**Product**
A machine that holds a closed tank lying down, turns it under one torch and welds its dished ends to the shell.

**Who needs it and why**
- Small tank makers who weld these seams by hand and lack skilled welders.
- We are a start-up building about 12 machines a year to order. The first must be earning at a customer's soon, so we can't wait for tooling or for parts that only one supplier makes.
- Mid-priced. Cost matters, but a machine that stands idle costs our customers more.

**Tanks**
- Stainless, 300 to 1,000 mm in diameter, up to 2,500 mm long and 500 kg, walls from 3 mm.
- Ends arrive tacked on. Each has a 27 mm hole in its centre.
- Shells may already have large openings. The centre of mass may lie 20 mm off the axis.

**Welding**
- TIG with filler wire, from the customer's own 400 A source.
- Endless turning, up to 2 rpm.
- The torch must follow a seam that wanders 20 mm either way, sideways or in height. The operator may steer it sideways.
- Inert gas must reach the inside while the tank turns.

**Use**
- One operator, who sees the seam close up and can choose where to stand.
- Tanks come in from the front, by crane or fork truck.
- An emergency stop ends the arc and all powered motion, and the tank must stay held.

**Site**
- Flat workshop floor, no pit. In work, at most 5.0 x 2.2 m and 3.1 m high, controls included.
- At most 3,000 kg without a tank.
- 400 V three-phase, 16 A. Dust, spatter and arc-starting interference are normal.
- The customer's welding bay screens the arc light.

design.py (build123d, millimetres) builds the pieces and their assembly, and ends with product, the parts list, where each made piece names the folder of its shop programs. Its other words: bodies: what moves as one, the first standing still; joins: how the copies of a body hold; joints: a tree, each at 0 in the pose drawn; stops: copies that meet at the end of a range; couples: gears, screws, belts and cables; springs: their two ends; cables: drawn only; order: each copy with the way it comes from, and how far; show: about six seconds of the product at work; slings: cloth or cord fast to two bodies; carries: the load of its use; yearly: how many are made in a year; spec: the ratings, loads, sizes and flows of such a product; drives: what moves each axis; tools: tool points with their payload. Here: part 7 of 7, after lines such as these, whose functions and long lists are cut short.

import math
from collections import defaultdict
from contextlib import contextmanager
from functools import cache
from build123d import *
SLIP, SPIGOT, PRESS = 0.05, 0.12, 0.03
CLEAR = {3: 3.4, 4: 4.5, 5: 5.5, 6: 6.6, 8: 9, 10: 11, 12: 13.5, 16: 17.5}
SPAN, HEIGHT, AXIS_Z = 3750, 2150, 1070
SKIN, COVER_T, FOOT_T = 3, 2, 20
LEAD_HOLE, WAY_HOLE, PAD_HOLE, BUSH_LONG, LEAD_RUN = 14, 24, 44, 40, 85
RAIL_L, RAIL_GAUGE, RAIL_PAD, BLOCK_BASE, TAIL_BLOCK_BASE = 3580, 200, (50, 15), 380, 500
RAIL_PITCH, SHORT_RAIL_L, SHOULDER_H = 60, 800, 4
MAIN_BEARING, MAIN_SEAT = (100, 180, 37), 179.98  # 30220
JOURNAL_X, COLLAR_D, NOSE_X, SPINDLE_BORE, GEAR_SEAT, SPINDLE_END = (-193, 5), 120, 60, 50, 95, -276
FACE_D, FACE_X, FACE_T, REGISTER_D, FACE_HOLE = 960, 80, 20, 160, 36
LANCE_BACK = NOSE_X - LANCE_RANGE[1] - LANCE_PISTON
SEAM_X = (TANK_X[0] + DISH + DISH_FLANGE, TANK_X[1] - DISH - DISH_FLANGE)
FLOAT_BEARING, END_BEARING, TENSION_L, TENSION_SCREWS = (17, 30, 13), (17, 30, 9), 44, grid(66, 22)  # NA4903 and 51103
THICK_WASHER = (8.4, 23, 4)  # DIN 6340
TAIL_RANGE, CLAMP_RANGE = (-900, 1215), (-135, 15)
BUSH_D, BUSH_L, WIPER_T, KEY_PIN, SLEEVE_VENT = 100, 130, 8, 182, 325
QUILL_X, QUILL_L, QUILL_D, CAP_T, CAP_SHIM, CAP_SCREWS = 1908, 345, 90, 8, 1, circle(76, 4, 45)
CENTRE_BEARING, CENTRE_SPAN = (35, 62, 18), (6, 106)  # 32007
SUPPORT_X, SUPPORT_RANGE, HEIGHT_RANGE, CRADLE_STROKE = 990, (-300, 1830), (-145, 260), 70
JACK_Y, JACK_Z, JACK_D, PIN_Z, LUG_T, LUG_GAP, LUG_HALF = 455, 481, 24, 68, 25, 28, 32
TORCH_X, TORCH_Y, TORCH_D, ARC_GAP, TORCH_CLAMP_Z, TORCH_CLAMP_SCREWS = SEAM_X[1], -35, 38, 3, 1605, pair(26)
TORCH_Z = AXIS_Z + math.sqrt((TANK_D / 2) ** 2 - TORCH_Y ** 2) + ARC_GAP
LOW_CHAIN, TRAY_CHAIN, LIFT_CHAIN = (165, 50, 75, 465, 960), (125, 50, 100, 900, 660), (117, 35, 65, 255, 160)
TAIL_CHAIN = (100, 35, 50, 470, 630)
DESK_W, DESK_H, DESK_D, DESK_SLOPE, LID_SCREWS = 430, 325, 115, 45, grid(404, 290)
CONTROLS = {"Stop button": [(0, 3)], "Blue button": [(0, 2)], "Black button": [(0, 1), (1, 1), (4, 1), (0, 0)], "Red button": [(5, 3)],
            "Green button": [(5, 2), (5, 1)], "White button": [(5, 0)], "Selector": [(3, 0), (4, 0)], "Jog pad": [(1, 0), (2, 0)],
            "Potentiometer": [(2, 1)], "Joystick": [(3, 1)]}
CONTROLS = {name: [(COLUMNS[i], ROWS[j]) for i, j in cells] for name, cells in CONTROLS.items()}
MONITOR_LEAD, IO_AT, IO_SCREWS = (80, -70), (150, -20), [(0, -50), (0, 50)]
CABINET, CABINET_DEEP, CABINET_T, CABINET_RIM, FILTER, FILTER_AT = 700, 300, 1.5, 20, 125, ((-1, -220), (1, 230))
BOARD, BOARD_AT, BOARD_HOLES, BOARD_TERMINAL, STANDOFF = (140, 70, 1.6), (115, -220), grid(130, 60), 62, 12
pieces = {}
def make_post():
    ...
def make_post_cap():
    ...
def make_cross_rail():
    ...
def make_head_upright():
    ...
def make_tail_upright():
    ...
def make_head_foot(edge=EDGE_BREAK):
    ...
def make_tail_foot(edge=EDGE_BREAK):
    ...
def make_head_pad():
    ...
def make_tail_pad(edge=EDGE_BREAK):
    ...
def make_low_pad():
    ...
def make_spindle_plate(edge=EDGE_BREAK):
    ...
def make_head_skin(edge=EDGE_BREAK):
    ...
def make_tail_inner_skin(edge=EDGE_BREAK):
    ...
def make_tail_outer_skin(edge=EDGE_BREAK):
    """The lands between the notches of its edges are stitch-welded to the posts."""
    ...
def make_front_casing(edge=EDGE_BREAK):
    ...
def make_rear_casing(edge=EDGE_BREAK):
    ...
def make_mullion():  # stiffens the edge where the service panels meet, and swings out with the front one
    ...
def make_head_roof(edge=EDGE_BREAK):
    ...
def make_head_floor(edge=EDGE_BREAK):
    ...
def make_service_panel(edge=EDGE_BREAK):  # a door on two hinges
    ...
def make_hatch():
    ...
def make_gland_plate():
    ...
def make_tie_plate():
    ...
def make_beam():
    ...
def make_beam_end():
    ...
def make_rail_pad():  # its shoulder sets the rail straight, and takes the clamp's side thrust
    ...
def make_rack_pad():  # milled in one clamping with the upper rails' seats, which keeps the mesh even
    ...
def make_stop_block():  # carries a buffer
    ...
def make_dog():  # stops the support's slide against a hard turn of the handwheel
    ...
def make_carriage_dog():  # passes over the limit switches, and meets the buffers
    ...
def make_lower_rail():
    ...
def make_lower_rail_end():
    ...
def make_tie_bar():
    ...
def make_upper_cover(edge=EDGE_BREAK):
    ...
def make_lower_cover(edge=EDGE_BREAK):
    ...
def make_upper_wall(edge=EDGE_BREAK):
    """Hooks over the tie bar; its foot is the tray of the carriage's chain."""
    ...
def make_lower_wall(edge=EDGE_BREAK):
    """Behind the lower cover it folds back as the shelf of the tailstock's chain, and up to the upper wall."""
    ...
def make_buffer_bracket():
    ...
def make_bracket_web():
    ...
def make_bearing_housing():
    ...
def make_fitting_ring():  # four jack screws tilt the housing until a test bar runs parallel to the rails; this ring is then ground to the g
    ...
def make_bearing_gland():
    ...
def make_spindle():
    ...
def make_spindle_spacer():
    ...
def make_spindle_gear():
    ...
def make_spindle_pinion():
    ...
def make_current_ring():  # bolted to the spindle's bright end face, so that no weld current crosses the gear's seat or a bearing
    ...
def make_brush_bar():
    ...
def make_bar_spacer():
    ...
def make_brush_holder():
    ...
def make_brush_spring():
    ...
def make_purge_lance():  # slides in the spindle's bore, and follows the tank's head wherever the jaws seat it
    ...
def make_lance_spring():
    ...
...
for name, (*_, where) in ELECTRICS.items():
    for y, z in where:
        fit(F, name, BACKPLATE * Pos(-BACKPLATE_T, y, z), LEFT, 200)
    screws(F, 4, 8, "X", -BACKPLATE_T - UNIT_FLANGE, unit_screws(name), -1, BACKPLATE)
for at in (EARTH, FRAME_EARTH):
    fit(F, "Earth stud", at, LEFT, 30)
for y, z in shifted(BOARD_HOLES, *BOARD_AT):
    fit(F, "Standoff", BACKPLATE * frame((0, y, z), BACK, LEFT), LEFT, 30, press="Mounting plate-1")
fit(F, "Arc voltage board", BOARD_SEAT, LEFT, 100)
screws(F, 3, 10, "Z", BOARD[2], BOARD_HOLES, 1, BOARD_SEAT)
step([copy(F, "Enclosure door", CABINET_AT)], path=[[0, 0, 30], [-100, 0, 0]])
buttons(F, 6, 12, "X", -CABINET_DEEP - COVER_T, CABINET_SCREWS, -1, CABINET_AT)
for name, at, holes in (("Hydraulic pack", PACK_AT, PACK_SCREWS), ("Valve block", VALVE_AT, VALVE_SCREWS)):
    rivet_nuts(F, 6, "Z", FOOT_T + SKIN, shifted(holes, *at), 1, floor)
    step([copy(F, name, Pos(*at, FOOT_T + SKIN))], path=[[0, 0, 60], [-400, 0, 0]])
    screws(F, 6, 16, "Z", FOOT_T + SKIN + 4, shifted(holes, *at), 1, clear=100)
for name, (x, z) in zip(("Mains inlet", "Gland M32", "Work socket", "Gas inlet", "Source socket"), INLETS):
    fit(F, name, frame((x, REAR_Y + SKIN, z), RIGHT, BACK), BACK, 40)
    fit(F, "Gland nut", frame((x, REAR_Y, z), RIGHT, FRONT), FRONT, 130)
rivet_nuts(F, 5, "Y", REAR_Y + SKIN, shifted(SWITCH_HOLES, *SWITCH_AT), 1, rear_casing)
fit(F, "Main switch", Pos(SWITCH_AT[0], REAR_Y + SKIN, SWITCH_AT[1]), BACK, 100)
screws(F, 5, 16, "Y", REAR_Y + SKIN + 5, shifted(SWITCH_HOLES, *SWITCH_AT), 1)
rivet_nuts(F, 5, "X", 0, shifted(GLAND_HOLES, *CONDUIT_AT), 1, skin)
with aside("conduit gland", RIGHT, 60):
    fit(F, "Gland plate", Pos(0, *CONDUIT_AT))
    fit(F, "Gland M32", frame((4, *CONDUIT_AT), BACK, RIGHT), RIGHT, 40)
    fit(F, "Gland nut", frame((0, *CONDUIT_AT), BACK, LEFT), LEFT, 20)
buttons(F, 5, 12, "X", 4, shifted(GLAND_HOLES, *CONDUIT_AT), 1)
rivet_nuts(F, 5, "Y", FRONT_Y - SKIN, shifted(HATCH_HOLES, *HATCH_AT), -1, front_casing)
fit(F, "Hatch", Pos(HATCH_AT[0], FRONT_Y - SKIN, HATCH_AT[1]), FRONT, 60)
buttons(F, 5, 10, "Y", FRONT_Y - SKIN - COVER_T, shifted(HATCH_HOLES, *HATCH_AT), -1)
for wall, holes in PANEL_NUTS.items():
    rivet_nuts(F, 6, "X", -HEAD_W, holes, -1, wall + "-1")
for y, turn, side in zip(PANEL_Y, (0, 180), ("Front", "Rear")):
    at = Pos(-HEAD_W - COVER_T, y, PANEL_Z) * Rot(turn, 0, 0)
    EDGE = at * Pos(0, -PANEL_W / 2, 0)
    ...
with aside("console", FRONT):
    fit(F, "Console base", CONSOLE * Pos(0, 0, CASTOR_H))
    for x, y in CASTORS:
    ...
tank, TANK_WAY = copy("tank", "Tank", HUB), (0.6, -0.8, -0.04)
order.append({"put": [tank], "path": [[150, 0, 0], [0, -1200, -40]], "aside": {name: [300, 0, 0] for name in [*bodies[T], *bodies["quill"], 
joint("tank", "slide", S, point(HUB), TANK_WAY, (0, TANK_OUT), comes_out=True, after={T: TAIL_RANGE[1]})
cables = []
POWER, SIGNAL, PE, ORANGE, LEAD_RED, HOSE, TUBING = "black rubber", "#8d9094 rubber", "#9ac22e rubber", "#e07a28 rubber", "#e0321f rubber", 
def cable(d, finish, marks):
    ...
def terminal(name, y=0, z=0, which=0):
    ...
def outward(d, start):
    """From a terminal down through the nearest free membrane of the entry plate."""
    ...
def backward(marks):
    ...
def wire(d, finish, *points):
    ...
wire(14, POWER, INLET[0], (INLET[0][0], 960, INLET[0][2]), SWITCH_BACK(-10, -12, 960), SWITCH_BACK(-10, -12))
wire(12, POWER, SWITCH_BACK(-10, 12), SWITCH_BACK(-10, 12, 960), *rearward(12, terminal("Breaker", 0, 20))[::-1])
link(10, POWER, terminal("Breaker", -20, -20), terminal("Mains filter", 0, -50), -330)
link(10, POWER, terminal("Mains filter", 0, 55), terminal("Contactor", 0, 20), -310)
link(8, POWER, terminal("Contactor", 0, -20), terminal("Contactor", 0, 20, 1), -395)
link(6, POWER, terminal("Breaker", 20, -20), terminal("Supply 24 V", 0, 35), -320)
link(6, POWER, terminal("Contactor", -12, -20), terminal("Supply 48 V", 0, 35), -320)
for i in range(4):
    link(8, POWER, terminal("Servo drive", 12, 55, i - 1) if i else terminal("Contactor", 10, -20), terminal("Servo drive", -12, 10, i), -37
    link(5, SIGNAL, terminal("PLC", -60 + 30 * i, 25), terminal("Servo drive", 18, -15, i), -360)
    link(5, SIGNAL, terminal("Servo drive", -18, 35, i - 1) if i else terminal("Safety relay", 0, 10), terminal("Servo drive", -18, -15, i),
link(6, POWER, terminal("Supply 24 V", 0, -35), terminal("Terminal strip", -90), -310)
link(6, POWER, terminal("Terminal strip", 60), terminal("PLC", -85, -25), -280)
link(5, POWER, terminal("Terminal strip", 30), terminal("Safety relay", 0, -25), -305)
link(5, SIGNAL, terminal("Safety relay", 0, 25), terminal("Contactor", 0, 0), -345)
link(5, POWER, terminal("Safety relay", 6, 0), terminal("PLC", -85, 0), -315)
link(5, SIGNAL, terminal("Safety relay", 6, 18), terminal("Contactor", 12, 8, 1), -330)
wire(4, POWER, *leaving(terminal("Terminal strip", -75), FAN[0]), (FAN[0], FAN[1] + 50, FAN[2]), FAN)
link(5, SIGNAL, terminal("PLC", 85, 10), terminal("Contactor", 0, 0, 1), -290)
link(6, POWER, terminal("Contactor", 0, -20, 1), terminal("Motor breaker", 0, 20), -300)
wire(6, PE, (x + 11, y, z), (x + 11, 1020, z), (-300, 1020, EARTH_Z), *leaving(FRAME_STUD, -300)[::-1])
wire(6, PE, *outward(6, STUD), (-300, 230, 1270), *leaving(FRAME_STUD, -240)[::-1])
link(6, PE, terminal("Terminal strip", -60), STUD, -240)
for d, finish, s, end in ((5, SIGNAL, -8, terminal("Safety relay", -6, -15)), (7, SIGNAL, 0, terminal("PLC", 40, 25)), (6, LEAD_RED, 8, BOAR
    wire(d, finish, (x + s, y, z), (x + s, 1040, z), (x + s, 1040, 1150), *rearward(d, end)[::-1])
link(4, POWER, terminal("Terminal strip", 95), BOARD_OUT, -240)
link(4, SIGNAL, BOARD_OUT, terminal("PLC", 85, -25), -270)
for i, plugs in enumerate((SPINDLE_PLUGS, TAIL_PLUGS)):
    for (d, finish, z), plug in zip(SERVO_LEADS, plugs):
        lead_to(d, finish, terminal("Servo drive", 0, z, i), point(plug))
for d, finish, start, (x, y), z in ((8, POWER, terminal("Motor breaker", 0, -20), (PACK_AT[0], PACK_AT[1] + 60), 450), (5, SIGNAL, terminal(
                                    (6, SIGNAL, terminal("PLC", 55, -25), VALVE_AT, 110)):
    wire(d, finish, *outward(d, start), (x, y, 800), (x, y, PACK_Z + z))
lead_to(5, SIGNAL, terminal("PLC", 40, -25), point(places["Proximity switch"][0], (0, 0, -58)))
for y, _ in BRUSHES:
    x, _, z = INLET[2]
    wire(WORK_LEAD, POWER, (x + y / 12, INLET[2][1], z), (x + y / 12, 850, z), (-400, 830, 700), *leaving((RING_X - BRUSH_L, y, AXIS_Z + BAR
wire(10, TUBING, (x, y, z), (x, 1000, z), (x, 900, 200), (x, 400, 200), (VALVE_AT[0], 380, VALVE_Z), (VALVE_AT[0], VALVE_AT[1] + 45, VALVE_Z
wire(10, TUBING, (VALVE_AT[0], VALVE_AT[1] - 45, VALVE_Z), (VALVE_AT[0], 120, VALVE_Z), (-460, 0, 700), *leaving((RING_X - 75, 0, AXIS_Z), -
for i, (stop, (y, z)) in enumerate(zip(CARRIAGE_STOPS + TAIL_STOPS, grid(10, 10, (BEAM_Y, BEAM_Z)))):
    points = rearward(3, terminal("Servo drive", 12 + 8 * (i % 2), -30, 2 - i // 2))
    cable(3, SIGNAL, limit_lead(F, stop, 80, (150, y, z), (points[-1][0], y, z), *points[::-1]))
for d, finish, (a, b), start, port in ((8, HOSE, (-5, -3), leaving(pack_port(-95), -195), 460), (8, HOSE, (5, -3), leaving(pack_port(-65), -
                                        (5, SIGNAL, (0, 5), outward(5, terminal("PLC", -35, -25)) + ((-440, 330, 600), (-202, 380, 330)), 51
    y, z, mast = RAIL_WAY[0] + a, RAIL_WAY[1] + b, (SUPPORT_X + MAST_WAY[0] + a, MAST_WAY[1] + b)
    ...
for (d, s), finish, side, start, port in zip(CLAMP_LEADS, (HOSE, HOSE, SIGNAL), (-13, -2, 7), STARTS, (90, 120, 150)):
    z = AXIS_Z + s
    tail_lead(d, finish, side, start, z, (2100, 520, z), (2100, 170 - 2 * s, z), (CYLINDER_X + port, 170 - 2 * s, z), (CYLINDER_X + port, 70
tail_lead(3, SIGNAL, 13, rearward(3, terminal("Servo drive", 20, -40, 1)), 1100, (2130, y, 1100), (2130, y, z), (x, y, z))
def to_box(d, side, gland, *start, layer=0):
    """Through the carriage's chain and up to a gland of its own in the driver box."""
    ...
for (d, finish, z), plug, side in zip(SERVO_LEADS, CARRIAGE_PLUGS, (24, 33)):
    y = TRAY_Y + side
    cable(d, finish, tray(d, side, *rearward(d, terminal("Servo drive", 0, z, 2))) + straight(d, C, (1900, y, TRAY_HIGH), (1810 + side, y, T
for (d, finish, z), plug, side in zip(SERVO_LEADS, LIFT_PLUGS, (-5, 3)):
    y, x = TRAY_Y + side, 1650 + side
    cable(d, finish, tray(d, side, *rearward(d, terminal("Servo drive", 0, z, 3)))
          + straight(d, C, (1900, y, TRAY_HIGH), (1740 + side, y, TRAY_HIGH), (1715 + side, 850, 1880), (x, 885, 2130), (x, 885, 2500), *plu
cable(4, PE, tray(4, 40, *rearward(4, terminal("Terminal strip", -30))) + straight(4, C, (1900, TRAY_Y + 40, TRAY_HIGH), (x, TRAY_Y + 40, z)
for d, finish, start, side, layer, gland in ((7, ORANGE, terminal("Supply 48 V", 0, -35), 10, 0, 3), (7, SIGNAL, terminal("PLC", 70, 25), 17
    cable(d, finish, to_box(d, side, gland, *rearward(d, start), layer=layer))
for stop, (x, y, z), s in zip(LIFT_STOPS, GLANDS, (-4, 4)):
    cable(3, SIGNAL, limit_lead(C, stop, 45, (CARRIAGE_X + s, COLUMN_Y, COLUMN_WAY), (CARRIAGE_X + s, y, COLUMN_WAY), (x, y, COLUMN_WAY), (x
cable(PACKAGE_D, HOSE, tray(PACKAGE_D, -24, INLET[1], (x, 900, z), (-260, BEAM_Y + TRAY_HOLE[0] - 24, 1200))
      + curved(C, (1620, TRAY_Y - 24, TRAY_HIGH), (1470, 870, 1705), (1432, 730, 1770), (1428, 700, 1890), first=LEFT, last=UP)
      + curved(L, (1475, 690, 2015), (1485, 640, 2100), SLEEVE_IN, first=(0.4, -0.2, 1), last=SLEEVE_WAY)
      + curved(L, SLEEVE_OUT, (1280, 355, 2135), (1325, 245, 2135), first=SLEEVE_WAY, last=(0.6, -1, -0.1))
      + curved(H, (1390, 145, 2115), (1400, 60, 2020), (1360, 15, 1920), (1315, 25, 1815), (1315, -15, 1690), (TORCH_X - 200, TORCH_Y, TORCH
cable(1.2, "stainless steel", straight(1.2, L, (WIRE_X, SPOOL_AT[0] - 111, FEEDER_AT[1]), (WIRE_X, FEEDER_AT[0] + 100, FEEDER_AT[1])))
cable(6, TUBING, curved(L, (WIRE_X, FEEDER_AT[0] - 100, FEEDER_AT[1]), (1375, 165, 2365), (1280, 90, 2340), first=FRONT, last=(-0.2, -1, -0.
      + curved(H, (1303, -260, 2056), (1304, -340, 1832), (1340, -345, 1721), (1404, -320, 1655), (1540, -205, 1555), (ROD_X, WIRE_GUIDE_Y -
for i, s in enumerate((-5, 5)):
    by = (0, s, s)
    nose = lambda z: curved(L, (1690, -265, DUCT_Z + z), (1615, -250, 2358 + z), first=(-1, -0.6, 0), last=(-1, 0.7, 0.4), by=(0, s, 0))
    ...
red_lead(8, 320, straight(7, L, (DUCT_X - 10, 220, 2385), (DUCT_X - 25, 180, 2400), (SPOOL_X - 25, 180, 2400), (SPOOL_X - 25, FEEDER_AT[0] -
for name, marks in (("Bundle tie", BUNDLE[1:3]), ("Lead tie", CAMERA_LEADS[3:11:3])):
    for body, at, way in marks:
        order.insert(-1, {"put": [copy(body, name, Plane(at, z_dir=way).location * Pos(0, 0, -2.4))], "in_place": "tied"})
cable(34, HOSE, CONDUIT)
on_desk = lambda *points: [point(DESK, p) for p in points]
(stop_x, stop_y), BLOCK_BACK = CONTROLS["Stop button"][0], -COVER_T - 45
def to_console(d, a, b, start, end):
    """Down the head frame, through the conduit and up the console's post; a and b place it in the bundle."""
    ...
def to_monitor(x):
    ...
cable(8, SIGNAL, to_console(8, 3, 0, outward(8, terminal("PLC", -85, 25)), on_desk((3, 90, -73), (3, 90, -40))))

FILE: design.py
cable(5, SIGNAL, to_console(5, -3.5, -2.6, outward(5, terminal("Safety relay", 0, -8)), on_desk((-4, 80, -78), (stop_x, stop_y, -78), (stop_x, stop_y, BLOCK_BACK))))
VIDEO = [(-450, 200, 1190), (-450, CABINET / 2 + 70, 1190)]
cable(5, POWER, backward(to_box(5, -2, 2, *VIDEO, layer=11)) + to_console(5, -3.5, 2.6, [(-450, 150, 1190), (-450, -200, 1190)], (*on_desk((-4, 85, -88)), *to_monitor(MONITOR_LEAD[0] - 2.6))))
wire(5, POWER, *on_desk((MONITOR_LEAD[0] + 2.6, 110, -40)), *to_monitor(MONITOR_LEAD[0] + 2.6))
INPUT_TOP = COVER_T + 35 - DESK_D
wire(4, SIGNAL, *on_desk((60, 60, -40), (60, 60, -59), (IO_AT[0], 25, -59), (IO_AT[0], 25, INPUT_TOP)))
for i, (x, y) in enumerate(sorted([at for name, cells in CONTROLS.items() for at in cells if name != "Stop button"], key=lambda at: at[1])):
    to = IO_AT[0] - 22, IO_AT[1] + 7 * (i - 7)
    wire(3, SIGNAL, *on_desk((*to, INPUT_TOP), (*to, -62), (x, y, -62), (x, y, BLOCK_BACK)))

if __name__ == "__main__":
    assembly = Compound(children=[
        *[at * make_head_foot() for at in places["Head foot"]],  # Head foot
        *[at * make_post() for at in places["Post"]],  # Post
        *[at * make_cross_rail() for at in places["Cross rail"]],  # Cross rail
        *[at * make_head_upright() for at in places["Head upright"]],  # Head upright
        *[at * make_post_cap() for at in places["Post cap"]],  # Post cap
        places["Head pad"][0] * make_head_pad(),  # Head pad-1
        *[at * make_low_pad() for at in places["Low pad"]],  # Low pad
        places["Spindle plate"][0] * make_spindle_plate(),  # Spindle plate-1
        places["Head skin"][0] * make_head_skin(),  # Head skin-1
        *[at * make_drive_pad() for at in places["Drive pad"]],  # Drive pad
        *[at * make_jack_block() for at in places["Jack block"]],  # Jack block
        places["Head floor"][0] * make_head_floor(),  # Head floor-1
        places["Head roof"][0] * make_head_roof(),  # Head roof-1
        places["Front casing"][0] * make_front_casing(),  # Front casing-1
        places["Rear casing"][0] * make_rear_casing(),  # Rear casing-1
        places["Beam"][0] * make_beam(),  # Beam-1
        *[at * make_beam_end() for at in places["Beam end"]],  # Beam end
        *[at * make_rail_pad() for at in places["Rail pad"]],  # Rail pad
        *[at * make_rack_pad() for at in places["Rack pad"]],  # Rack pad
        *[at * make_stop_block() for at in places["Stop block"]],  # Stop block
        places["Lower rail"][0] * make_lower_rail(),  # Lower rail-1
        *[at * make_lower_rail_end() for at in places["Lower rail end"]],  # Lower rail end
        places["Tie bar"][0] * make_tie_bar(),  # Tie bar-1
        *[at * make_tie_plate() for at in places["Tie plate"]],  # Tie plate
        *[at * make_tail_foot() for at in places["Tail foot"]],  # Tail foot
        places["Tail upright"][0] * make_tail_upright(),  # Tail upright-1
        places["Tail pad"][0] * make_tail_pad(),  # Tail pad-1
        places["Tail inner skin"][0] * make_tail_inner_skin(),  # Tail inner skin-1
        places["Tail outer skin"][0] * make_tail_outer_skin(),  # Tail outer skin-1
        *[at * make_upper_cover() for at in places["Upper cover"]],  # Upper cover
        places["Bearing housing"][0] * make_bearing_housing(),  # Bearing housing-1
        places["Fitting ring"][0] * make_fitting_ring(),  # Fitting ring-1
        places["Spindle"][0] * make_spindle(),  # Spindle-1
        places["Spindle spacer"][0] * make_spindle_spacer(),  # Spindle spacer-1
        *[at * make_bearing_gland() for at in places["Bearing gland"]],  # Bearing gland
        places["Drive bracket"][0] * make_drive_bracket(),  # Drive bracket-1
        places["Spindle pinion"][0] * make_spindle_pinion(),  # Spindle pinion-1
        places["Spindle gear"][0] * make_spindle_gear(),  # Spindle gear-1
        places["Current ring"][0] * make_current_ring(),  # Current ring-1
        *[at * make_bar_spacer() for at in places["Bar spacer"]],  # Bar spacer
        places["Brush bar"][0] * make_brush_bar(),  # Brush bar-1
        *[at * make_brush_holder() for at in places["Brush holder"]],  # Brush holder
        *[at * make_brush_spring() for at in places["Brush spring"]],  # Brush spring
        places["Union stay"][0] * make_union_stay(),  # Union stay-1
        places["Lance spring"][0] * make_lance_spring(),  # Lance spring-1
        places["Purge lance"][0] * make_purge_lance(),  # Purge lance-1
        places["Adapter flange"][0] * make_adapter_flange(),  # Adapter flange-1
        places["Faceplate"][0] * make_faceplate(),  # Faceplate-1
        *[at * make_jaw() for at in places["Jaw"]],  # Jaw
        *[at * make_jaw_shoe() for at in places["Jaw shoe"]],  # Jaw shoe
        *[at * make_jaw_pad() for at in places["Jaw pad"]],  # Jaw pad
        *[at * make_jaw_bar() for at in places["Jaw bar"]],  # Jaw bar
        *[at * make_jaw_nut() for at in places["Jaw nut"]],  # Jaw nut
        *[at * make_jaw_packer() for at in places["Jaw packer"]],  # Jaw packer
        *[at * make_nut_block() for at in places["Nut block"]],  # Nut block
        places["Tension block"][0] * make_tension_block(),  # Tension block-1
        *[at * make_thrust_housing() for at in places["Thrust housing"]],  # Thrust housing
        *[at * make_thrust_ring() for at in places["Thrust ring"]],  # Thrust ring
        places["Tail flange side"][0] * make_tail_flange_side(),  # Tail flange side-1
        places["Tail top web"][0] * make_tail_top_web(),  # Tail top web-1
        places["Tail bottom web"][0] * make_tail_bottom_web(),  # Tail bottom web-1
        places["Tail side"][0] * make_tail_side(),  # Tail side-1
        places["Tail saddle"][0] * make_tail_saddle(),  # Tail saddle-1
        *[at * make_tail_gusset() for at in places["Tail gusset"]],  # Tail gusset
        *[at * make_jack_block() for at in places["Sleeve jack block"]],  # Sleeve jack block
        places["Quill sleeve"][0] * make_quill_sleeve(),  # Quill sleeve-1
        places["Quill bush"][0] * make_quill_bush(),  # Quill bush-1
        places["Rod retainer"][0] * make_rod_retainer(),  # Rod retainer-1
        places["Rod nut"][0] * make_rod_nut(),  # Rod nut-1
        places["Quill"][0] * make_quill(),  # Quill-1
        places["Centre shaft"][0] * make_centre_shaft(),  # Centre shaft-1
        places["Cap shim"][0] * make_cap_shim(),  # Cap shim-1
        places["Quill cap"][0] * make_quill_cap(),  # Quill cap-1
        places["Cup"][0] * make_cup(),  # Cup-1
        places["Cup lining"][0] * make_cup_lining(),  # Cup lining-1
        places["Centre pin"][0] * make_centre_pin(),  # Centre pin-1
        places["Nose cover"][0] * make_nose_cover(),  # Nose cover-1
        *[at * make_block_shoulder() for at in places["Block shoulder"]],  # Block shoulder
        places["Tail chain arm"][0] * make_tail_chain_arm(),  # Tail chain arm-1
        places["Support column"][0] * make_support_column(),  # Support column-1
        places["Support saddle"][0] * make_support_saddle(),  # Support saddle-1
        *[at * make_support_gusset() for at in places["Support gusset"]],  # Support gusset
        *[at * make_support_rail_pad() for at in places["Support rail pad"]],  # Support rail pad
        places["Support foot"][0] * make_support_foot(),  # Support foot-1
        places["Plain lug"][0] * make_plain_lug(),  # Plain lug-1
        places["Tapped lug"][0] * make_tapped_lug(),  # Tapped lug-1
        places["Dog"][0] * make_dog(),  # Dog-1
        places["Chain shelf"][0] * make_chain_shelf(),  # Chain shelf-1
        places["Support finger"][0] * make_support_finger(),  # Support finger-1
        places["Wear pad"][0] * make_wear_pad(),  # Wear pad-1
        places["Support arm"][0] * make_support_arm(),  # Support arm-1
        places["Jack shelf"][0] * make_jack_shelf(),  # Jack shelf-1
        places["Support slide"][0] * make_support_slide(),  # Support slide-1
        places["Cylinder hanger"][0] * make_cylinder_hanger(),  # Cylinder hanger-1
        *[at * make_hanger_shim() for at in places["Hanger shim"]],  # Hanger shim
        places["Cradle plate"][0] * make_cradle_plate(),  # Cradle plate-1
        *[at * make_cradle_bar() for at in places["Cradle bar"]],  # Cradle bar
        places["Wheel shaft"][0] * make_wheel_shaft(),  # Wheel shaft-1
        *[at * make_cover_strip() for at in places["Cover strip"]],  # Cover strip
        places["Arm cover"][0] * make_arm_cover(),  # Arm cover-1
        *[at * make_buffer_bracket() for at in places["Buffer bracket"]],  # Buffer bracket
        *[at * make_bracket_web() for at in places["Bracket web"]],  # Bracket web
        places["Carriage plate"][0] * make_carriage_plate(),  # Carriage plate-1
        places["Carriage dog"][0] * make_carriage_dog(),  # Carriage dog-1
        places["Column foot"][0] * make_column_foot(),  # Column foot-1
        places["Column"][0] * make_column(),  # Column-1
        places["Column cap"][0] * make_column_cap(),  # Column cap-1
        places["Column shelf"][0] * make_column_shelf(),  # Column shelf-1
        *[at * make_lift_rail_pad() for at in places["Lift rail pad"]],  # Lift rail pad
        places["Chain arm"][0] * make_chain_arm(),  # Chain arm-1
        places["Floating block"][0] * make_floating_block(),  # Floating block-1
        places["Column top"][0] * make_column_top(),  # Column top-1
        places["Inner slide"][0] * make_inner_slide(),  # Inner slide-1
        places["Column cover"][0] * make_column_cover(),  # Column cover-1
        *[at * make_column_strip() for at in places["Column strip"]],  # Column strip
        *[at * make_slide_cheek() for at in places["Slide cheek"]],  # Slide cheek
        places["Outer slide"][0] * make_outer_slide(),  # Outer slide-1
        places["Arm"][0] * make_arm(),  # Arm-1
        places["Cross bar"][0] * make_cross_bar(),  # Cross bar-1

        places["Upper bar"][0] * make_upper_bar(),  # Upper bar-1
        *[at * make_lamp_bracket() for at in places["Lamp bracket"]],  # Lamp bracket
        places["Cable duct"][0] * make_cable_duct(),  # Cable duct-1
        places["Spool plate"][0] * make_spool_plate(),  # Spool plate-1
        places["Chain bracket"][0] * make_chain_bracket(),  # Chain bracket-1
        places["Chain bar"][0] * make_chain_bar(),  # Chain bar-1
        places["Reach spacer"][0] * make_reach_spacer(),  # Reach spacer-1
        places["Head angle"][0] * make_head_angle(),  # Head angle-1
        places["Motor guard"][0] * make_motor_guard(),  # Motor guard-1
        places["Stage adapter"][0] * make_stage_adapter(),  # Stage adapter-1
        places["Arc slide"][0] * make_arc_slide(),  # Arc slide-1
        places["Torch post"][0] * make_torch_post(),  # Torch post-1
        places["Torch clamp"][0] * make_torch_clamp(),  # Torch clamp-1
        places["Rod holder"][0] * make_rod_holder(),  # Rod holder-1
        places["Long rod"][0] * make_long_rod(),  # Long rod-1
        *[at * make_cross_clamp() for at in places["Cross clamp"]],  # Cross clamp
        places["Upright rod"][0] * make_upright_rod(),  # Upright rod-1
        places["Short rod"][0] * make_short_rod(),  # Short rod-1
        *[at * make_lower_cover() for at in places["Lower cover"]],  # Lower cover
        *[at * make_upper_wall() for at in places["Upper wall"]],  # Upper wall
        *[at * make_lower_wall() for at in places["Lower wall"]],  # Lower wall
        places["Mounting plate"][0] * make_mounting_plate(),  # Mounting plate-1
        places["Arc voltage board"][0] * make_arc_voltage_board(),  # Arc voltage board-1
        places["Gland plate"][0] * make_gland_plate(),  # Gland plate-1
        places["Hatch"][0] * make_hatch(),  # Hatch-1
        *[at * make_service_panel() for at in places["Service panel"]],  # Service panel
        places["Mullion"][0] * make_mullion(),  # Mullion-1
        places["Console base"][0] * make_console_base(),  # Console base-1
        places["Console post"][0] * make_console_post(),  # Console post-1
        *[at * make_desk_angle() for at in places["Desk angle"]],  # Desk angle
        places["Desk shell"][0] * make_desk_shell(),  # Desk shell-1
        *[at * make_desk_end() for at in places["Desk end"]],  # Desk end
        places["Desk lid"][0] * make_desk_lid(),  # Desk lid-1
        places["Monitor bracket"][0] * make_monitor_bracket(),  # Monitor bracket-1
        *[at * make_rivet_nut(8) for at in places["Rivet nut M8"]],  # Rivet nut M8
        *[at * make_grommet(WAY_HOLE) for at in places["Grommet 24"]],  # Grommet 24
        *[at * make_rivet_nut(6) for at in places["Rivet nut M6"]],  # Rivet nut M6
        *[at * make_spring_pin() for at in places["Spring pin"]],  # Spring pin
        *[at * make_nut(20) for at in places["Nut M20"]],  # Nut M20
        *[at * make_rail(25, RAIL_L) for at in places["Rail 25"]],  # Rail 25
        *[at * make_guide_block(25) for at in places["Guide block 25"]],  # Guide block 25
        places["Rack"][0] * make_rack(),  # Rack-1
        *[at * make_grommet(LEAD_HOLE) for at in places["Grommet 14"]],  # Grommet 14
        *[at * make_limit_switch() for at in places["Limit switch"]],  # Limit switch
        *[at * make_buffer() for at in places["Buffer"]],  # Buffer
        *[at * make_bearing_cone(MAIN_BEARING) for at in places["Main bearing cone"]],  # Main bearing cone
        *[at * make_bearing_cup(MAIN_BEARING, 29) for at in places["Main bearing cup"]],  # Main bearing cup
        *[at * make_seal(COLLAR_D, 150, 12) for at in places["Spindle seal"]],  # Spindle seal
        places["Spindle gearbox"][0] * make_worm_case(64),  # Spindle gearbox-1
        places["Spindle gearbox cap"][0] * make_worm_cap(64),  # Spindle gearbox cap-1
        places["Spindle worm"][0] * make_worm(64),  # Spindle worm-1
        places["Spindle worm wheel"][0] * make_worm_wheel(64, 25, 8),  # Spindle worm wheel-1
        places["Key 8x7x60"][0] * make_key(8, 7, 60),  # Key 8x7x60-1
        *[at * make_ring(CLEAR[8], 36, 3) for at in places["End washer M8"]],  # End washer M8
        places["Spindle motor"][0] * make_servo(80),  # Spindle motor-1
        places["Spindle motor rotor"][0] * make_servo_rotor(80),  # Spindle motor rotor-1
        *[at * make_ring(13, 24, 2.5) for at in places["Washer M12"]],  # Washer M12
        *[at * make_nut(10) for at in places["Nut M10"]],  # Nut M10
        places["Gear key"][0] * make_gear_key(),  # Gear key-1
        places["Spindle lock nut"][0] * make_lock_nut(90, 120, 16),  # Spindle lock nut-1
        places["Union rotor"][0] * make_union_rotor(),  # Union rotor-1
        places["Union body"][0] * make_union_body(),  # Union body-1
        *[at * make_brush() for at in places["Brush"]],  # Brush
        places["Proximity switch"][0] * make_proximity_switch(),  # Proximity switch-1
        places["Switch nut"][0] * make_switch_nut(),  # Switch nut-1
        *[at * make_jaw_braid() for at in places["Jaw braid"]],  # Jaw braid
        places["Purge bellows"][0] * make_purge_bellows(),  # Purge bellows-1
        *[at * make_rivet_nut(10) for at in places["Rivet nut M10"]],  # Rivet nut M10
        places["Tail ball screw"][0] * make_ball_screw("tail"),  # Tail ball screw-1
        places["Tail ball nut"][0] * make_ball_nut(),  # Tail ball nut-1
        *[at * make_ring(FLOAT_BEARING[0], 26, FLOAT_BEARING[2]) for at in places["Floating bearing inner"]],  # Floating bearing inner
        *[at * make_ring(26 + SLIP, *FLOAT_BEARING[1:]) for at in places["Floating bearing outer"]],  # Floating bearing outer
        places["Tension bearing seat"][0] * make_ring(END_BEARING[0] + 1, END_BEARING[1], END_BEARING[2] / 2 - SLIP),  # Tension bearing seat-1
        places["Tension bearing race"][0] * make_ring(*END_BEARING[:2], END_BEARING[2] / 2),  # Tension bearing race-1
        places["Tension nut"][0] * make_lock_nut(17, 28, 5),  # Tension nut-1
        *[at * make_ring(20, 30, 14) for at in places["Thrust bearing inner"]],  # Thrust bearing inner
        *[at * make_ring(30 + SLIP, 47, 14) for at in places["Thrust bearing outer"]],  # Thrust bearing outer
        *[at * make_lock_nut(20, 32, 6) for at in places["Screw lock nut"]],  # Screw lock nut
        *[at * make_key(6, 6, 50) for at in places["Key 6x6x50"]],  # Key 6x6x50
        places["Tail gearbox"][0] * make_worm_case(40),  # Tail gearbox-1
        places["Tail gearbox cap"][0] * make_worm_cap(40),  # Tail gearbox cap-1
        places["Tail worm"][0] * make_worm(40),  # Tail worm-1
        places["Tail worm wheel"][0] * make_worm_wheel(40, 18, 6),  # Tail worm wheel-1
        places["Tail motor"][0] * make_servo(60),  # Tail motor-1
        places["Tail motor rotor"][0] * make_servo_rotor(60),  # Tail motor rotor-1
        places["Quill wiper"][0] * make_seal(QUILL_D, BUSH_D, WIPER_T),  # Quill wiper-1
        *[at * make_ring(*THICK_WASHER) for at in places["Large washer M8"]],  # Large washer M8
        places["Clamp cylinder"][0] * make_clamp_cylinder(),  # Clamp cylinder-1
        places["Clamp piston"][0] * make_clamp_piston(),  # Clamp piston-1
        *[at * make_bearing_cone(CENTRE_BEARING) for at in places["Centre bearing cone"]],  # Centre bearing cone
        *[at * make_bearing_cup(CENTRE_BEARING, 14) for at in places["Centre bearing cup"]],  # Centre bearing cup
        places["Centre seal"][0] * make_seal(35, 47, 7),  # Centre seal-1
        places["Nut M12"][0] * make_nut(12),  # Nut M12-1
        places["Hose clamp"][0] * make_hose_clamp(),  # Hose clamp-1
        places["Rail clamp"][0] * make_rail_clamp(),  # Rail clamp-1
        places["Clamping lever"][0] * make_clamping_lever(),  # Clamping lever-1
        *[at * make_rail(20, SHORT_RAIL_L) for at in places["Rail 20"]],  # Rail 20
        *[at * make_guide_block(20) for at in places["Guide block 20"]],  # Guide block 20
        places["Jack case"][0] * make_worm_case(40),  # Jack case-1
        places["Jack cap"][0] * make_worm_cap(40),  # Jack cap-1
        places["Jack worm"][0] * make_worm(40),  # Jack worm-1
        places["Jack wheel"][0] * make_worm_wheel(40, JACK_D + SLIP),  # Jack wheel-1
        places["Jack screw"][0] * make_jack_screw(),  # Jack screw-1
        places["Cradle cylinder"][0] * make_cradle_cylinder(),  # Cradle cylinder-1
        places["Cradle piston"][0] * make_cradle_piston(),  # Cradle piston-1
        *[at * make_key(5, 5, 16) for at in places["Key 5x5x16"]],  # Key 5x5x16
        places["Flange bearing"][0] * make_flange_bearing(),  # Flange bearing-1
        places["Position counter"][0] * make_position_counter(),  # Position counter-1
        places["Counter sleeve"][0] * make_counter_sleeve(),  # Counter sleeve-1
        places["Handwheel"][0] * make_handwheel(),  # Handwheel-1
        places["Wheel handle"][0] * make_wheel_handle(),  # Wheel handle-1
        places["End washer M5"][0] * make_ring(CLEAR[5], 22, 3),  # End washer M5-1
        *[at * make_cone_buffer() for at in places["Cone buffer"]],  # Cone buffer
        *[at * make_nut(8) for at in places["Nut M8"]],  # Nut M8
        *[at * make_earth_stud() for at in places["Earth stud"]],  # Earth stud
        places["Rack pinion"][0] * make_rack_pinion(),  # Rack pinion-1
        places["Carriage gearbox"][0] * make_worm_case(40),  # Carriage gearbox-1
        places["Carriage gearbox cap"][0] * make_worm_cap(40),  # Carriage gearbox cap-1
        places["Carriage worm"][0] * make_worm(40),  # Carriage worm-1
        places["Carriage worm wheel"][0] * make_worm_wheel(40, 18, 6),  # Carriage worm wheel-1
        places["End washer M6"][0] * make_ring(CLEAR[6], 28, 3),  # End washer M6-1
        places["Carriage motor"][0] * make_servo(60),  # Carriage motor-1
        places["Carriage motor rotor"][0] * make_servo_rotor(60),  # Carriage motor rotor-1
        places["Lift ball screw"][0] * make_ball_screw("lift"),  # Lift ball screw-1
        places["Lift ball nut"][0] * make_ball_nut(),  # Lift ball nut-1
        places["Lift gearbox"][0] * make_worm_case(40),  # Lift gearbox-1
        places["Lift gearbox cap"][0] * make_worm_cap(40),  # Lift gearbox cap-1
        places["Lift worm"][0] * make_worm(40),  # Lift worm-1

        places["Lift worm wheel"][0] * make_worm_wheel(40, 18, 6),  # Lift worm wheel-1
        places["Lift motor"][0] * make_servo(60),  # Lift motor-1
        places["Lift motor rotor"][0] * make_servo_rotor(60),  # Lift motor rotor-1
        *[at * make_slot_nut() for at in places["Slot nut"]],  # Slot nut
        places["Arm cap"][0] * make_arm_cap(),  # Arm cap-1
        places["Package holder"][0] * make_package_holder(),  # Package holder-1
        places["Corner bracket"][0] * make_corner_bracket(),  # Corner bracket-1
        places["Spool case"][0] * make_spool_case(),  # Spool case-1
        places["Wire reel"][0] * make_wire_reel(),  # Wire reel-1
        places["Wire feeder"][0] * make_wire_feeder(),  # Wire feeder-1
        places["Driver box"][0] * make_driver_box(),  # Driver box-1
        places["Lift chain"][0] * make_chain(LIFT_CHAIN, True),  # Lift chain-1
        places["Reach stage"][0] * make_stage(200),  # Reach stage-1
        places["Reach stage screw"][0] * make_stage_screw(200),  # Reach stage screw-1
        places["Reach stage carriage"][0] * make_stage_carriage(),  # Reach stage carriage-1
        places["Reach motor"][0] * make_stepper(),  # Reach motor-1
        places["Reach motor rotor"][0] * make_stepper_rotor(),  # Reach motor rotor-1
        places["Weave stage"][0] * make_stage(60),  # Weave stage-1
        places["Weave stage screw"][0] * make_stage_screw(60),  # Weave stage screw-1
        places["Weave stage carriage"][0] * make_stage_carriage(),  # Weave stage carriage-1
        places["Weave motor"][0] * make_stepper(),  # Weave motor-1
        places["Weave motor rotor"][0] * make_stepper_rotor(),  # Weave motor rotor-1
        places["Arc stage"][0] * make_stage(60),  # Arc stage-1
        places["Arc stage screw"][0] * make_stage_screw(60),  # Arc stage screw-1
        places["Arc stage carriage"][0] * make_stage_carriage(),  # Arc stage carriage-1
        places["Arc motor"][0] * make_stepper(),  # Arc motor-1
        places["Arc motor rotor"][0] * make_stepper_rotor(),  # Arc motor rotor-1
        places["Torch"][0] * make_torch(),  # Torch-1
        places["Gas cup"][0] * make_gas_cup(),  # Gas cup-1
        places["Electrode"][0] * make_electrode(),  # Electrode-1
        places["Wire guide"][0] * make_wire_guide(),  # Wire guide-1
        places["Seam camera"][0] * make_seam_camera(),  # Seam camera-1
        places["Tail chain"][0] * make_chain(TAIL_CHAIN, False),  # Tail chain-1
        places["Support chain"][0] * make_chain(LOW_CHAIN, False),  # Support chain-1
        places["Carriage chain"][0] * make_chain(TRAY_CHAIN, False),  # Carriage chain-1
        places["Edge strip"][0] * make_edge_strip(),  # Edge strip-1
        *[at * make_grommet(PAD_HOLE, BUSH_LONG) for at in places["Cable bush 44"]],  # Cable bush 44
        places["Cable bush 24"][0] * make_grommet(WAY_HOLE, BUSH_LONG),  # Cable bush 24-1
        places["Enclosure"][0] * make_enclosure(),  # Enclosure-1
        places["Entry plate"][0] * make_entry_plate(),  # Entry plate-1
        places["Filter fan"][0] * make_filter_fan(),  # Filter fan-1
        places["Outlet filter"][0] * make_outlet_filter(),  # Outlet filter-1
        *[at * make_unit("Servo drive") for at in places["Servo drive"]],  # Servo drive
        places["Mains filter"][0] * make_unit("Mains filter"),  # Mains filter-1
        *[at * make_unit("Contactor") for at in places["Contactor"]],  # Contactor
        places["Breaker"][0] * make_unit("Breaker"),  # Breaker-1
        places["Supply 24 V"][0] * make_unit("Supply 24 V"),  # Supply 24 V-1
        places["Supply 48 V"][0] * make_unit("Supply 48 V"),  # Supply 48 V-1
        places["Safety relay"][0] * make_unit("Safety relay"),  # Safety relay-1
        places["PLC"][0] * make_unit("PLC"),  # PLC-1
        places["Terminal strip"][0] * make_unit("Terminal strip"),  # Terminal strip-1
        places["Motor breaker"][0] * make_unit("Motor breaker"),  # Motor breaker-1
        *[at * make_ring(3, 4.2, STANDOFF) for at in places["Standoff"]],  # Standoff
        places["Enclosure door"][0] * make_enclosure_door(),  # Enclosure door-1
        places["Hydraulic pack"][0] * make_hydraulic_pack(),  # Hydraulic pack-1
        places["Valve block"][0] * make_valve_block(),  # Valve block-1
        places["Mains inlet"][0] * make_mains_inlet(),  # Mains inlet-1
        *[at * make_gland_nut() for at in places["Gland nut"]],  # Gland nut
        *[at * make_gland(32) for at in places["Gland M32"]],  # Gland M32
        places["Work socket"][0] * make_work_socket(),  # Work socket-1
        places["Gas inlet"][0] * make_gas_inlet(),  # Gas inlet-1
        places["Source socket"][0] * make_source_socket(),  # Source socket-1
        *[at * make_rivet_nut(5) for at in places["Rivet nut M5"]],  # Rivet nut M5
        places["Main switch"][0] * make_main_switch(),  # Main switch-1
        *[at * make_hinge_leaf() for at in places["Hinge leaf"]],  # Hinge leaf
        *[at * make_hinge_strap() for at in places["Hinge strap"]],  # Hinge strap
        *[at * make_door_handle() for at in places["Door handle"]],  # Door handle
        *[at * make_castor_fork() for at in places["Castor fork"]],  # Castor fork
        *[at * make_castor_wheel() for at in places["Castor wheel"]],  # Castor wheel
        places["Gland M20"][0] * make_gland(20),  # Gland M20-1
        *[at * make_rivet_nut(4) for at in places["Rivet nut M4"]],  # Rivet nut M4
        places["Console inputs"][0] * make_console_inputs(),  # Console inputs-1
        places["Touchscreen"][0] * make_touchscreen(),  # Touchscreen-1
        places["Touchscreen glass"][0] * make_touchscreen_glass(),  # Touchscreen glass-1
        places["Stop collar"][0] * make_stop_collar(),  # Stop collar-1
        places["Stop button"][0] * make_control("Stop button"),  # Stop button-1
        places["Stop contacts"][0] * make_contact_block(),  # Stop contacts-1
        *[at * make_legend_plate() for at in places["Legend plate"]],  # Legend plate
        places["Blue button"][0] * make_control("Blue button"),  # Blue button-1
        *[at * make_contact_block() for at in places["Contact block"]],  # Contact block
        *[at * make_control("Black button") for at in places["Black button"]],  # Black button
        places["Red button"][0] * make_control("Red button"),  # Red button-1
        *[at * make_control("Green button") for at in places["Green button"]],  # Green button
        places["White button"][0] * make_control("White button"),  # White button-1
        *[at * make_control("Selector") for at in places["Selector"]],  # Selector
        *[at * make_control("Jog pad") for at in places["Jog pad"]],  # Jog pad
        *[at * make_contact_block() for at in places["Four-way contacts"]],  # Four-way contacts
        places["Potentiometer"][0] * make_control("Potentiometer"),  # Potentiometer-1
        places["Potentiometer track"][0] * make_contact_block(),  # Potentiometer track-1
        places["Joystick"][0] * make_control("Joystick"),  # Joystick-1
        places["Monitor"][0] * make_monitor(),  # Monitor-1
        places["Monitor glass"][0] * make_monitor_glass(),  # Monitor glass-1
        places["Tank"][0] * make_tank(),  # Tank-1
        *[at * make_ring(31, 34, 4.8) for at in places["Bundle tie"]],  # Bundle tie
        *[at * make_ring(16, 19, 4.8) for at in places["Lead tie"]],  # Lead tie
        *[at * make_screw("Screw", 16, 35) for at in places["Screw M16x35"]],  # Screw M16x35
        *[at * make_screw("Screw", 12, 35) for at in places["Screw M12x35"]],  # Screw M12x35
        *[at * make_screw("Screw", 8, 25) for at in places["Screw M8x25"]],  # Screw M8x25
        *[at * make_screw("Button screw", 8, 25) for at in places["Button screw M8x25"]],  # Button screw M8x25
        *[at * make_screw("Bolt", 20, 80) for at in places["Bolt M20x80"]],  # Bolt M20x80
        *[at * make_screw("Screw", 6, 25) for at in places["Screw M6x25"]],  # Screw M6x25
        *[at * make_screw("Screw", 3, 10) for at in places["Screw M3x10"]],  # Screw M3x10
        *[at * make_screw("Button screw", 6, 12) for at in places["Button screw M6x12"]],  # Button screw M6x12
        *[at * make_screw("Set screw", 10, 35) for at in places["Set screw M10x35"]],  # Set screw M10x35
        *[at * make_screw("Screw", 8, 170) for at in places["Screw M8x170"]],  # Screw M8x170
        *[at * make_screw("Screw", 8, 20) for at in places["Screw M8x20"]],  # Screw M8x20
        *[at * make_screw("Screw", 6, 16) for at in places["Screw M6x16"]],  # Screw M6x16
        *[at * make_screw("Screw", 10, 40) for at in places["Screw M10x40"]],  # Screw M10x40
        *[at * make_screw("Screw", 8, 16) for at in places["Screw M8x16"]],  # Screw M8x16
        *[at * make_screw("Screw", 8, 30) for at in places["Screw M8x30"]],  # Screw M8x30
        *[at * make_screw("Screw", 8, 180) for at in places["Screw M8x180"]],  # Screw M8x180
        *[at * make_screw("Screw", 12, 50) for at in places["Screw M12x50"]],  # Screw M12x50
        *[at * make_screw("Screw", 10, 30) for at in places["Screw M10x30"]],  # Screw M10x30
        *[at * make_screw("Screw", 12, 60) for at in places["Screw M12x60"]],  # Screw M12x60
        *[at * make_screw("Sunk screw", 16, 45) for at in places["Sunk screw M16x45"]],  # Sunk screw M16x45
        *[at * make_screw("Screw", 10, 130) for at in places["Screw M10x130"]],  # Screw M10x130
        *[at * make_screw("Screw", 6, 20) for at in places["Screw M6x20"]],  # Screw M6x20
        *[at * make_screw("Screw", 10, 50) for at in places["Screw M10x50"]],  # Screw M10x50
        *[at * make_screw("Screw", 10, 45) for at in places["Screw M10x45"]],  # Screw M10x45
        *[at * make_screw("Screw", 6, 110) for at in places["Screw M6x110"]],  # Screw M6x110
        *[at * make_screw("Screw", 5, 16) for at in places["Screw M5x16"]],  # Screw M5x16
        *[at * make_screw("Screw", 6, 30) for at in places["Screw M6x30"]],  # Screw M6x30
        places["Set screw M12x30"][0] * make_screw("Set screw", 12, 30),  # Set screw M12x30-1
        *[at * make_screw("Screw", 6, 40) for at in places["Screw M6x40"]],  # Screw M6x40
        *[at * make_screw("Button screw", 5, 10) for at in places["Button screw M5x10"]],  # Button screw M5x10
        *[at * make_screw("Set screw", 8, 20) for at in places["Set screw M8x20"]],  # Set screw M8x20
        *[at * make_screw("Sunk screw", 6, 16) for at in places["Sunk screw M6x16"]],  # Sunk screw M6x16
        *[at * make_screw("Screw", 5, 20) for at in places["Screw M5x20"]],  # Screw M5x20
        places["Screw M16x75"][0] * make_screw("Screw", 16, 75),  # Screw M16x75-1
        *[at * make_screw("Button screw", 8, 16) for at in places["Button screw M8x16"]],  # Button screw M8x16
        *[at * make_screw("Sunk screw", 8, 45) for at in places["Sunk screw M8x45"]],  # Sunk screw M8x45
        *[at * make_screw("Screw", 5, 10) for at in places["Screw M5x10"]],  # Screw M5x10
        *[at * make_screw("Button screw", 5, 12) for at in places["Button screw M5x12"]],  # Button screw M5x12
        *[at * make_screw("Sunk screw", 6, 30) for at in places["Sunk screw M6x30"]],  # Sunk screw M6x30
        *[at * make_screw("Screw", 12, 30) for at in places["Screw M12x30"]],  # Screw M12x30
        *[at * make_screw("Screw", 6, 50) for at in places["Screw M6x50"]],  # Screw M6x50
        *[at * make_screw("Sunk screw", 12, 45) for at in places["Sunk screw M12x45"]],  # Sunk screw M12x45
        *[at * make_screw("Sunk screw", 8, 30) for at in places["Sunk screw M8x30"]],  # Sunk screw M8x30
        *[at * make_screw("Screw", 8, 90) for at in places["Screw M8x90"]],  # Screw M8x90
        *[at * make_screw("Screw", 8, 12) for at in places["Screw M8x12"]],  # Screw M8x12
        *[at * make_screw("Sunk screw", 8, 25) for at in places["Sunk screw M8x25"]],  # Sunk screw M8x25
        *[at * make_screw("Screw", 8, 130) for at in places["Screw M8x130"]],  # Screw M8x130
        *[at * make_screw("Screw", 8, 65) for at in places["Screw M8x65"]],  # Screw M8x65
        *[at * make_screw("Screw", 4, 12) for at in places["Screw M4x12"]],  # Screw M4x12
        *[at * make_screw("Screw", 5, 14) for at in places["Screw M5x14"]],  # Screw M5x14
        *[at * make_screw("Sunk screw", 5, 16) for at in places["Sunk screw M5x16"]],  # Sunk screw M5x16
        *[at * make_screw("Sunk screw", 5, 20) for at in places["Sunk screw M5x20"]],  # Sunk screw M5x20
        *[at * make_screw("Set screw", 6, 8) for at in places["Set screw M6x8"]],  # Set screw M6x8
        *[at * make_screw("Screw", 4, 8) for at in places["Screw M4x8"]],  # Screw M4x8
        *[at * make_screw("Button screw", 4, 8) for at in places["Button screw M4x8"]],  # Button screw M4x8
        *[at * make_screw("Button screw", 4, 10) for at in places["Button screw M4x10"]],  # Button screw M4x10
    ])

product = {
    "name": "Circumferential tank welding machine",
    "yearly": 12,
    "pieces": pieces,
    "bodies": dict(bodies),
    "joins": joins,
    "joints": joints,
    "stops": stops,
    "couples": couples,
    "drives": drives,
    "slings": slings,
    "springs": [{"copy": lance_spring, "from": [S, point(LANCE_SEAT)], "to": ["lance", point(HUB, (LANCE_BACK, 0, 0))]}],
    "tools": [{"on": torch, "at": [TORCH_X, TORCH_Y, TORCH_Z], "payload_kg": 5},
              {"on": faceplate, "at": [FACE_X + FACE_T, 0, AXIS_Z], "payload_kg": 500},  # the whole tank, though the cup bears half of it
              {"on": "Cradle plate-1", "at": [SUPPORT_X, 0, BAR_Z_MID], "payload_kg": 500}],
    "order": order,
    "cables": cables,
    "carries": [{"on": ["Faceplate-1"], "newtons": 2500}, {"on": ["Cup-1"], "newtons": 2500}, {"on": ["Cradle bar-1", "Cradle bar-2"], "newtons": 4900}],
    "show": [{"move": {S: 90, "cup": 90, "weave": 4, "arc": 2}, "seconds": 0.8, "steady": True},
             {"move": {S: 180, "cup": 180, "weave": -4, "arc": 0}, "seconds": 0.8, "steady": True},
             {"move": {L: 140, "reach": -100, "weave": 0}, "seconds": 0.6},
             {"move": {C: SEAM_X[0] - SEAM_X[1]}, "seconds": 1.2},
             {"move": {L: 0, "reach": 0}, "seconds": 0.6},
             {"move": {S: 360, "cup": 360, "weave": 4}, "seconds": 1.2, "steady": True},
             {"move": {L: 140, "arc": 30, "cradle": CRADLE_STROKE}, "seconds": 0.6},
             {"move": {"quill": CLAMP_RANGE[1], T: 400, C: -600}, "seconds": 0.9}],
    "spec": {"grams": 2765000, "size": [4530, 2100, 2810], "volts": 400, "watts": 4000},
}
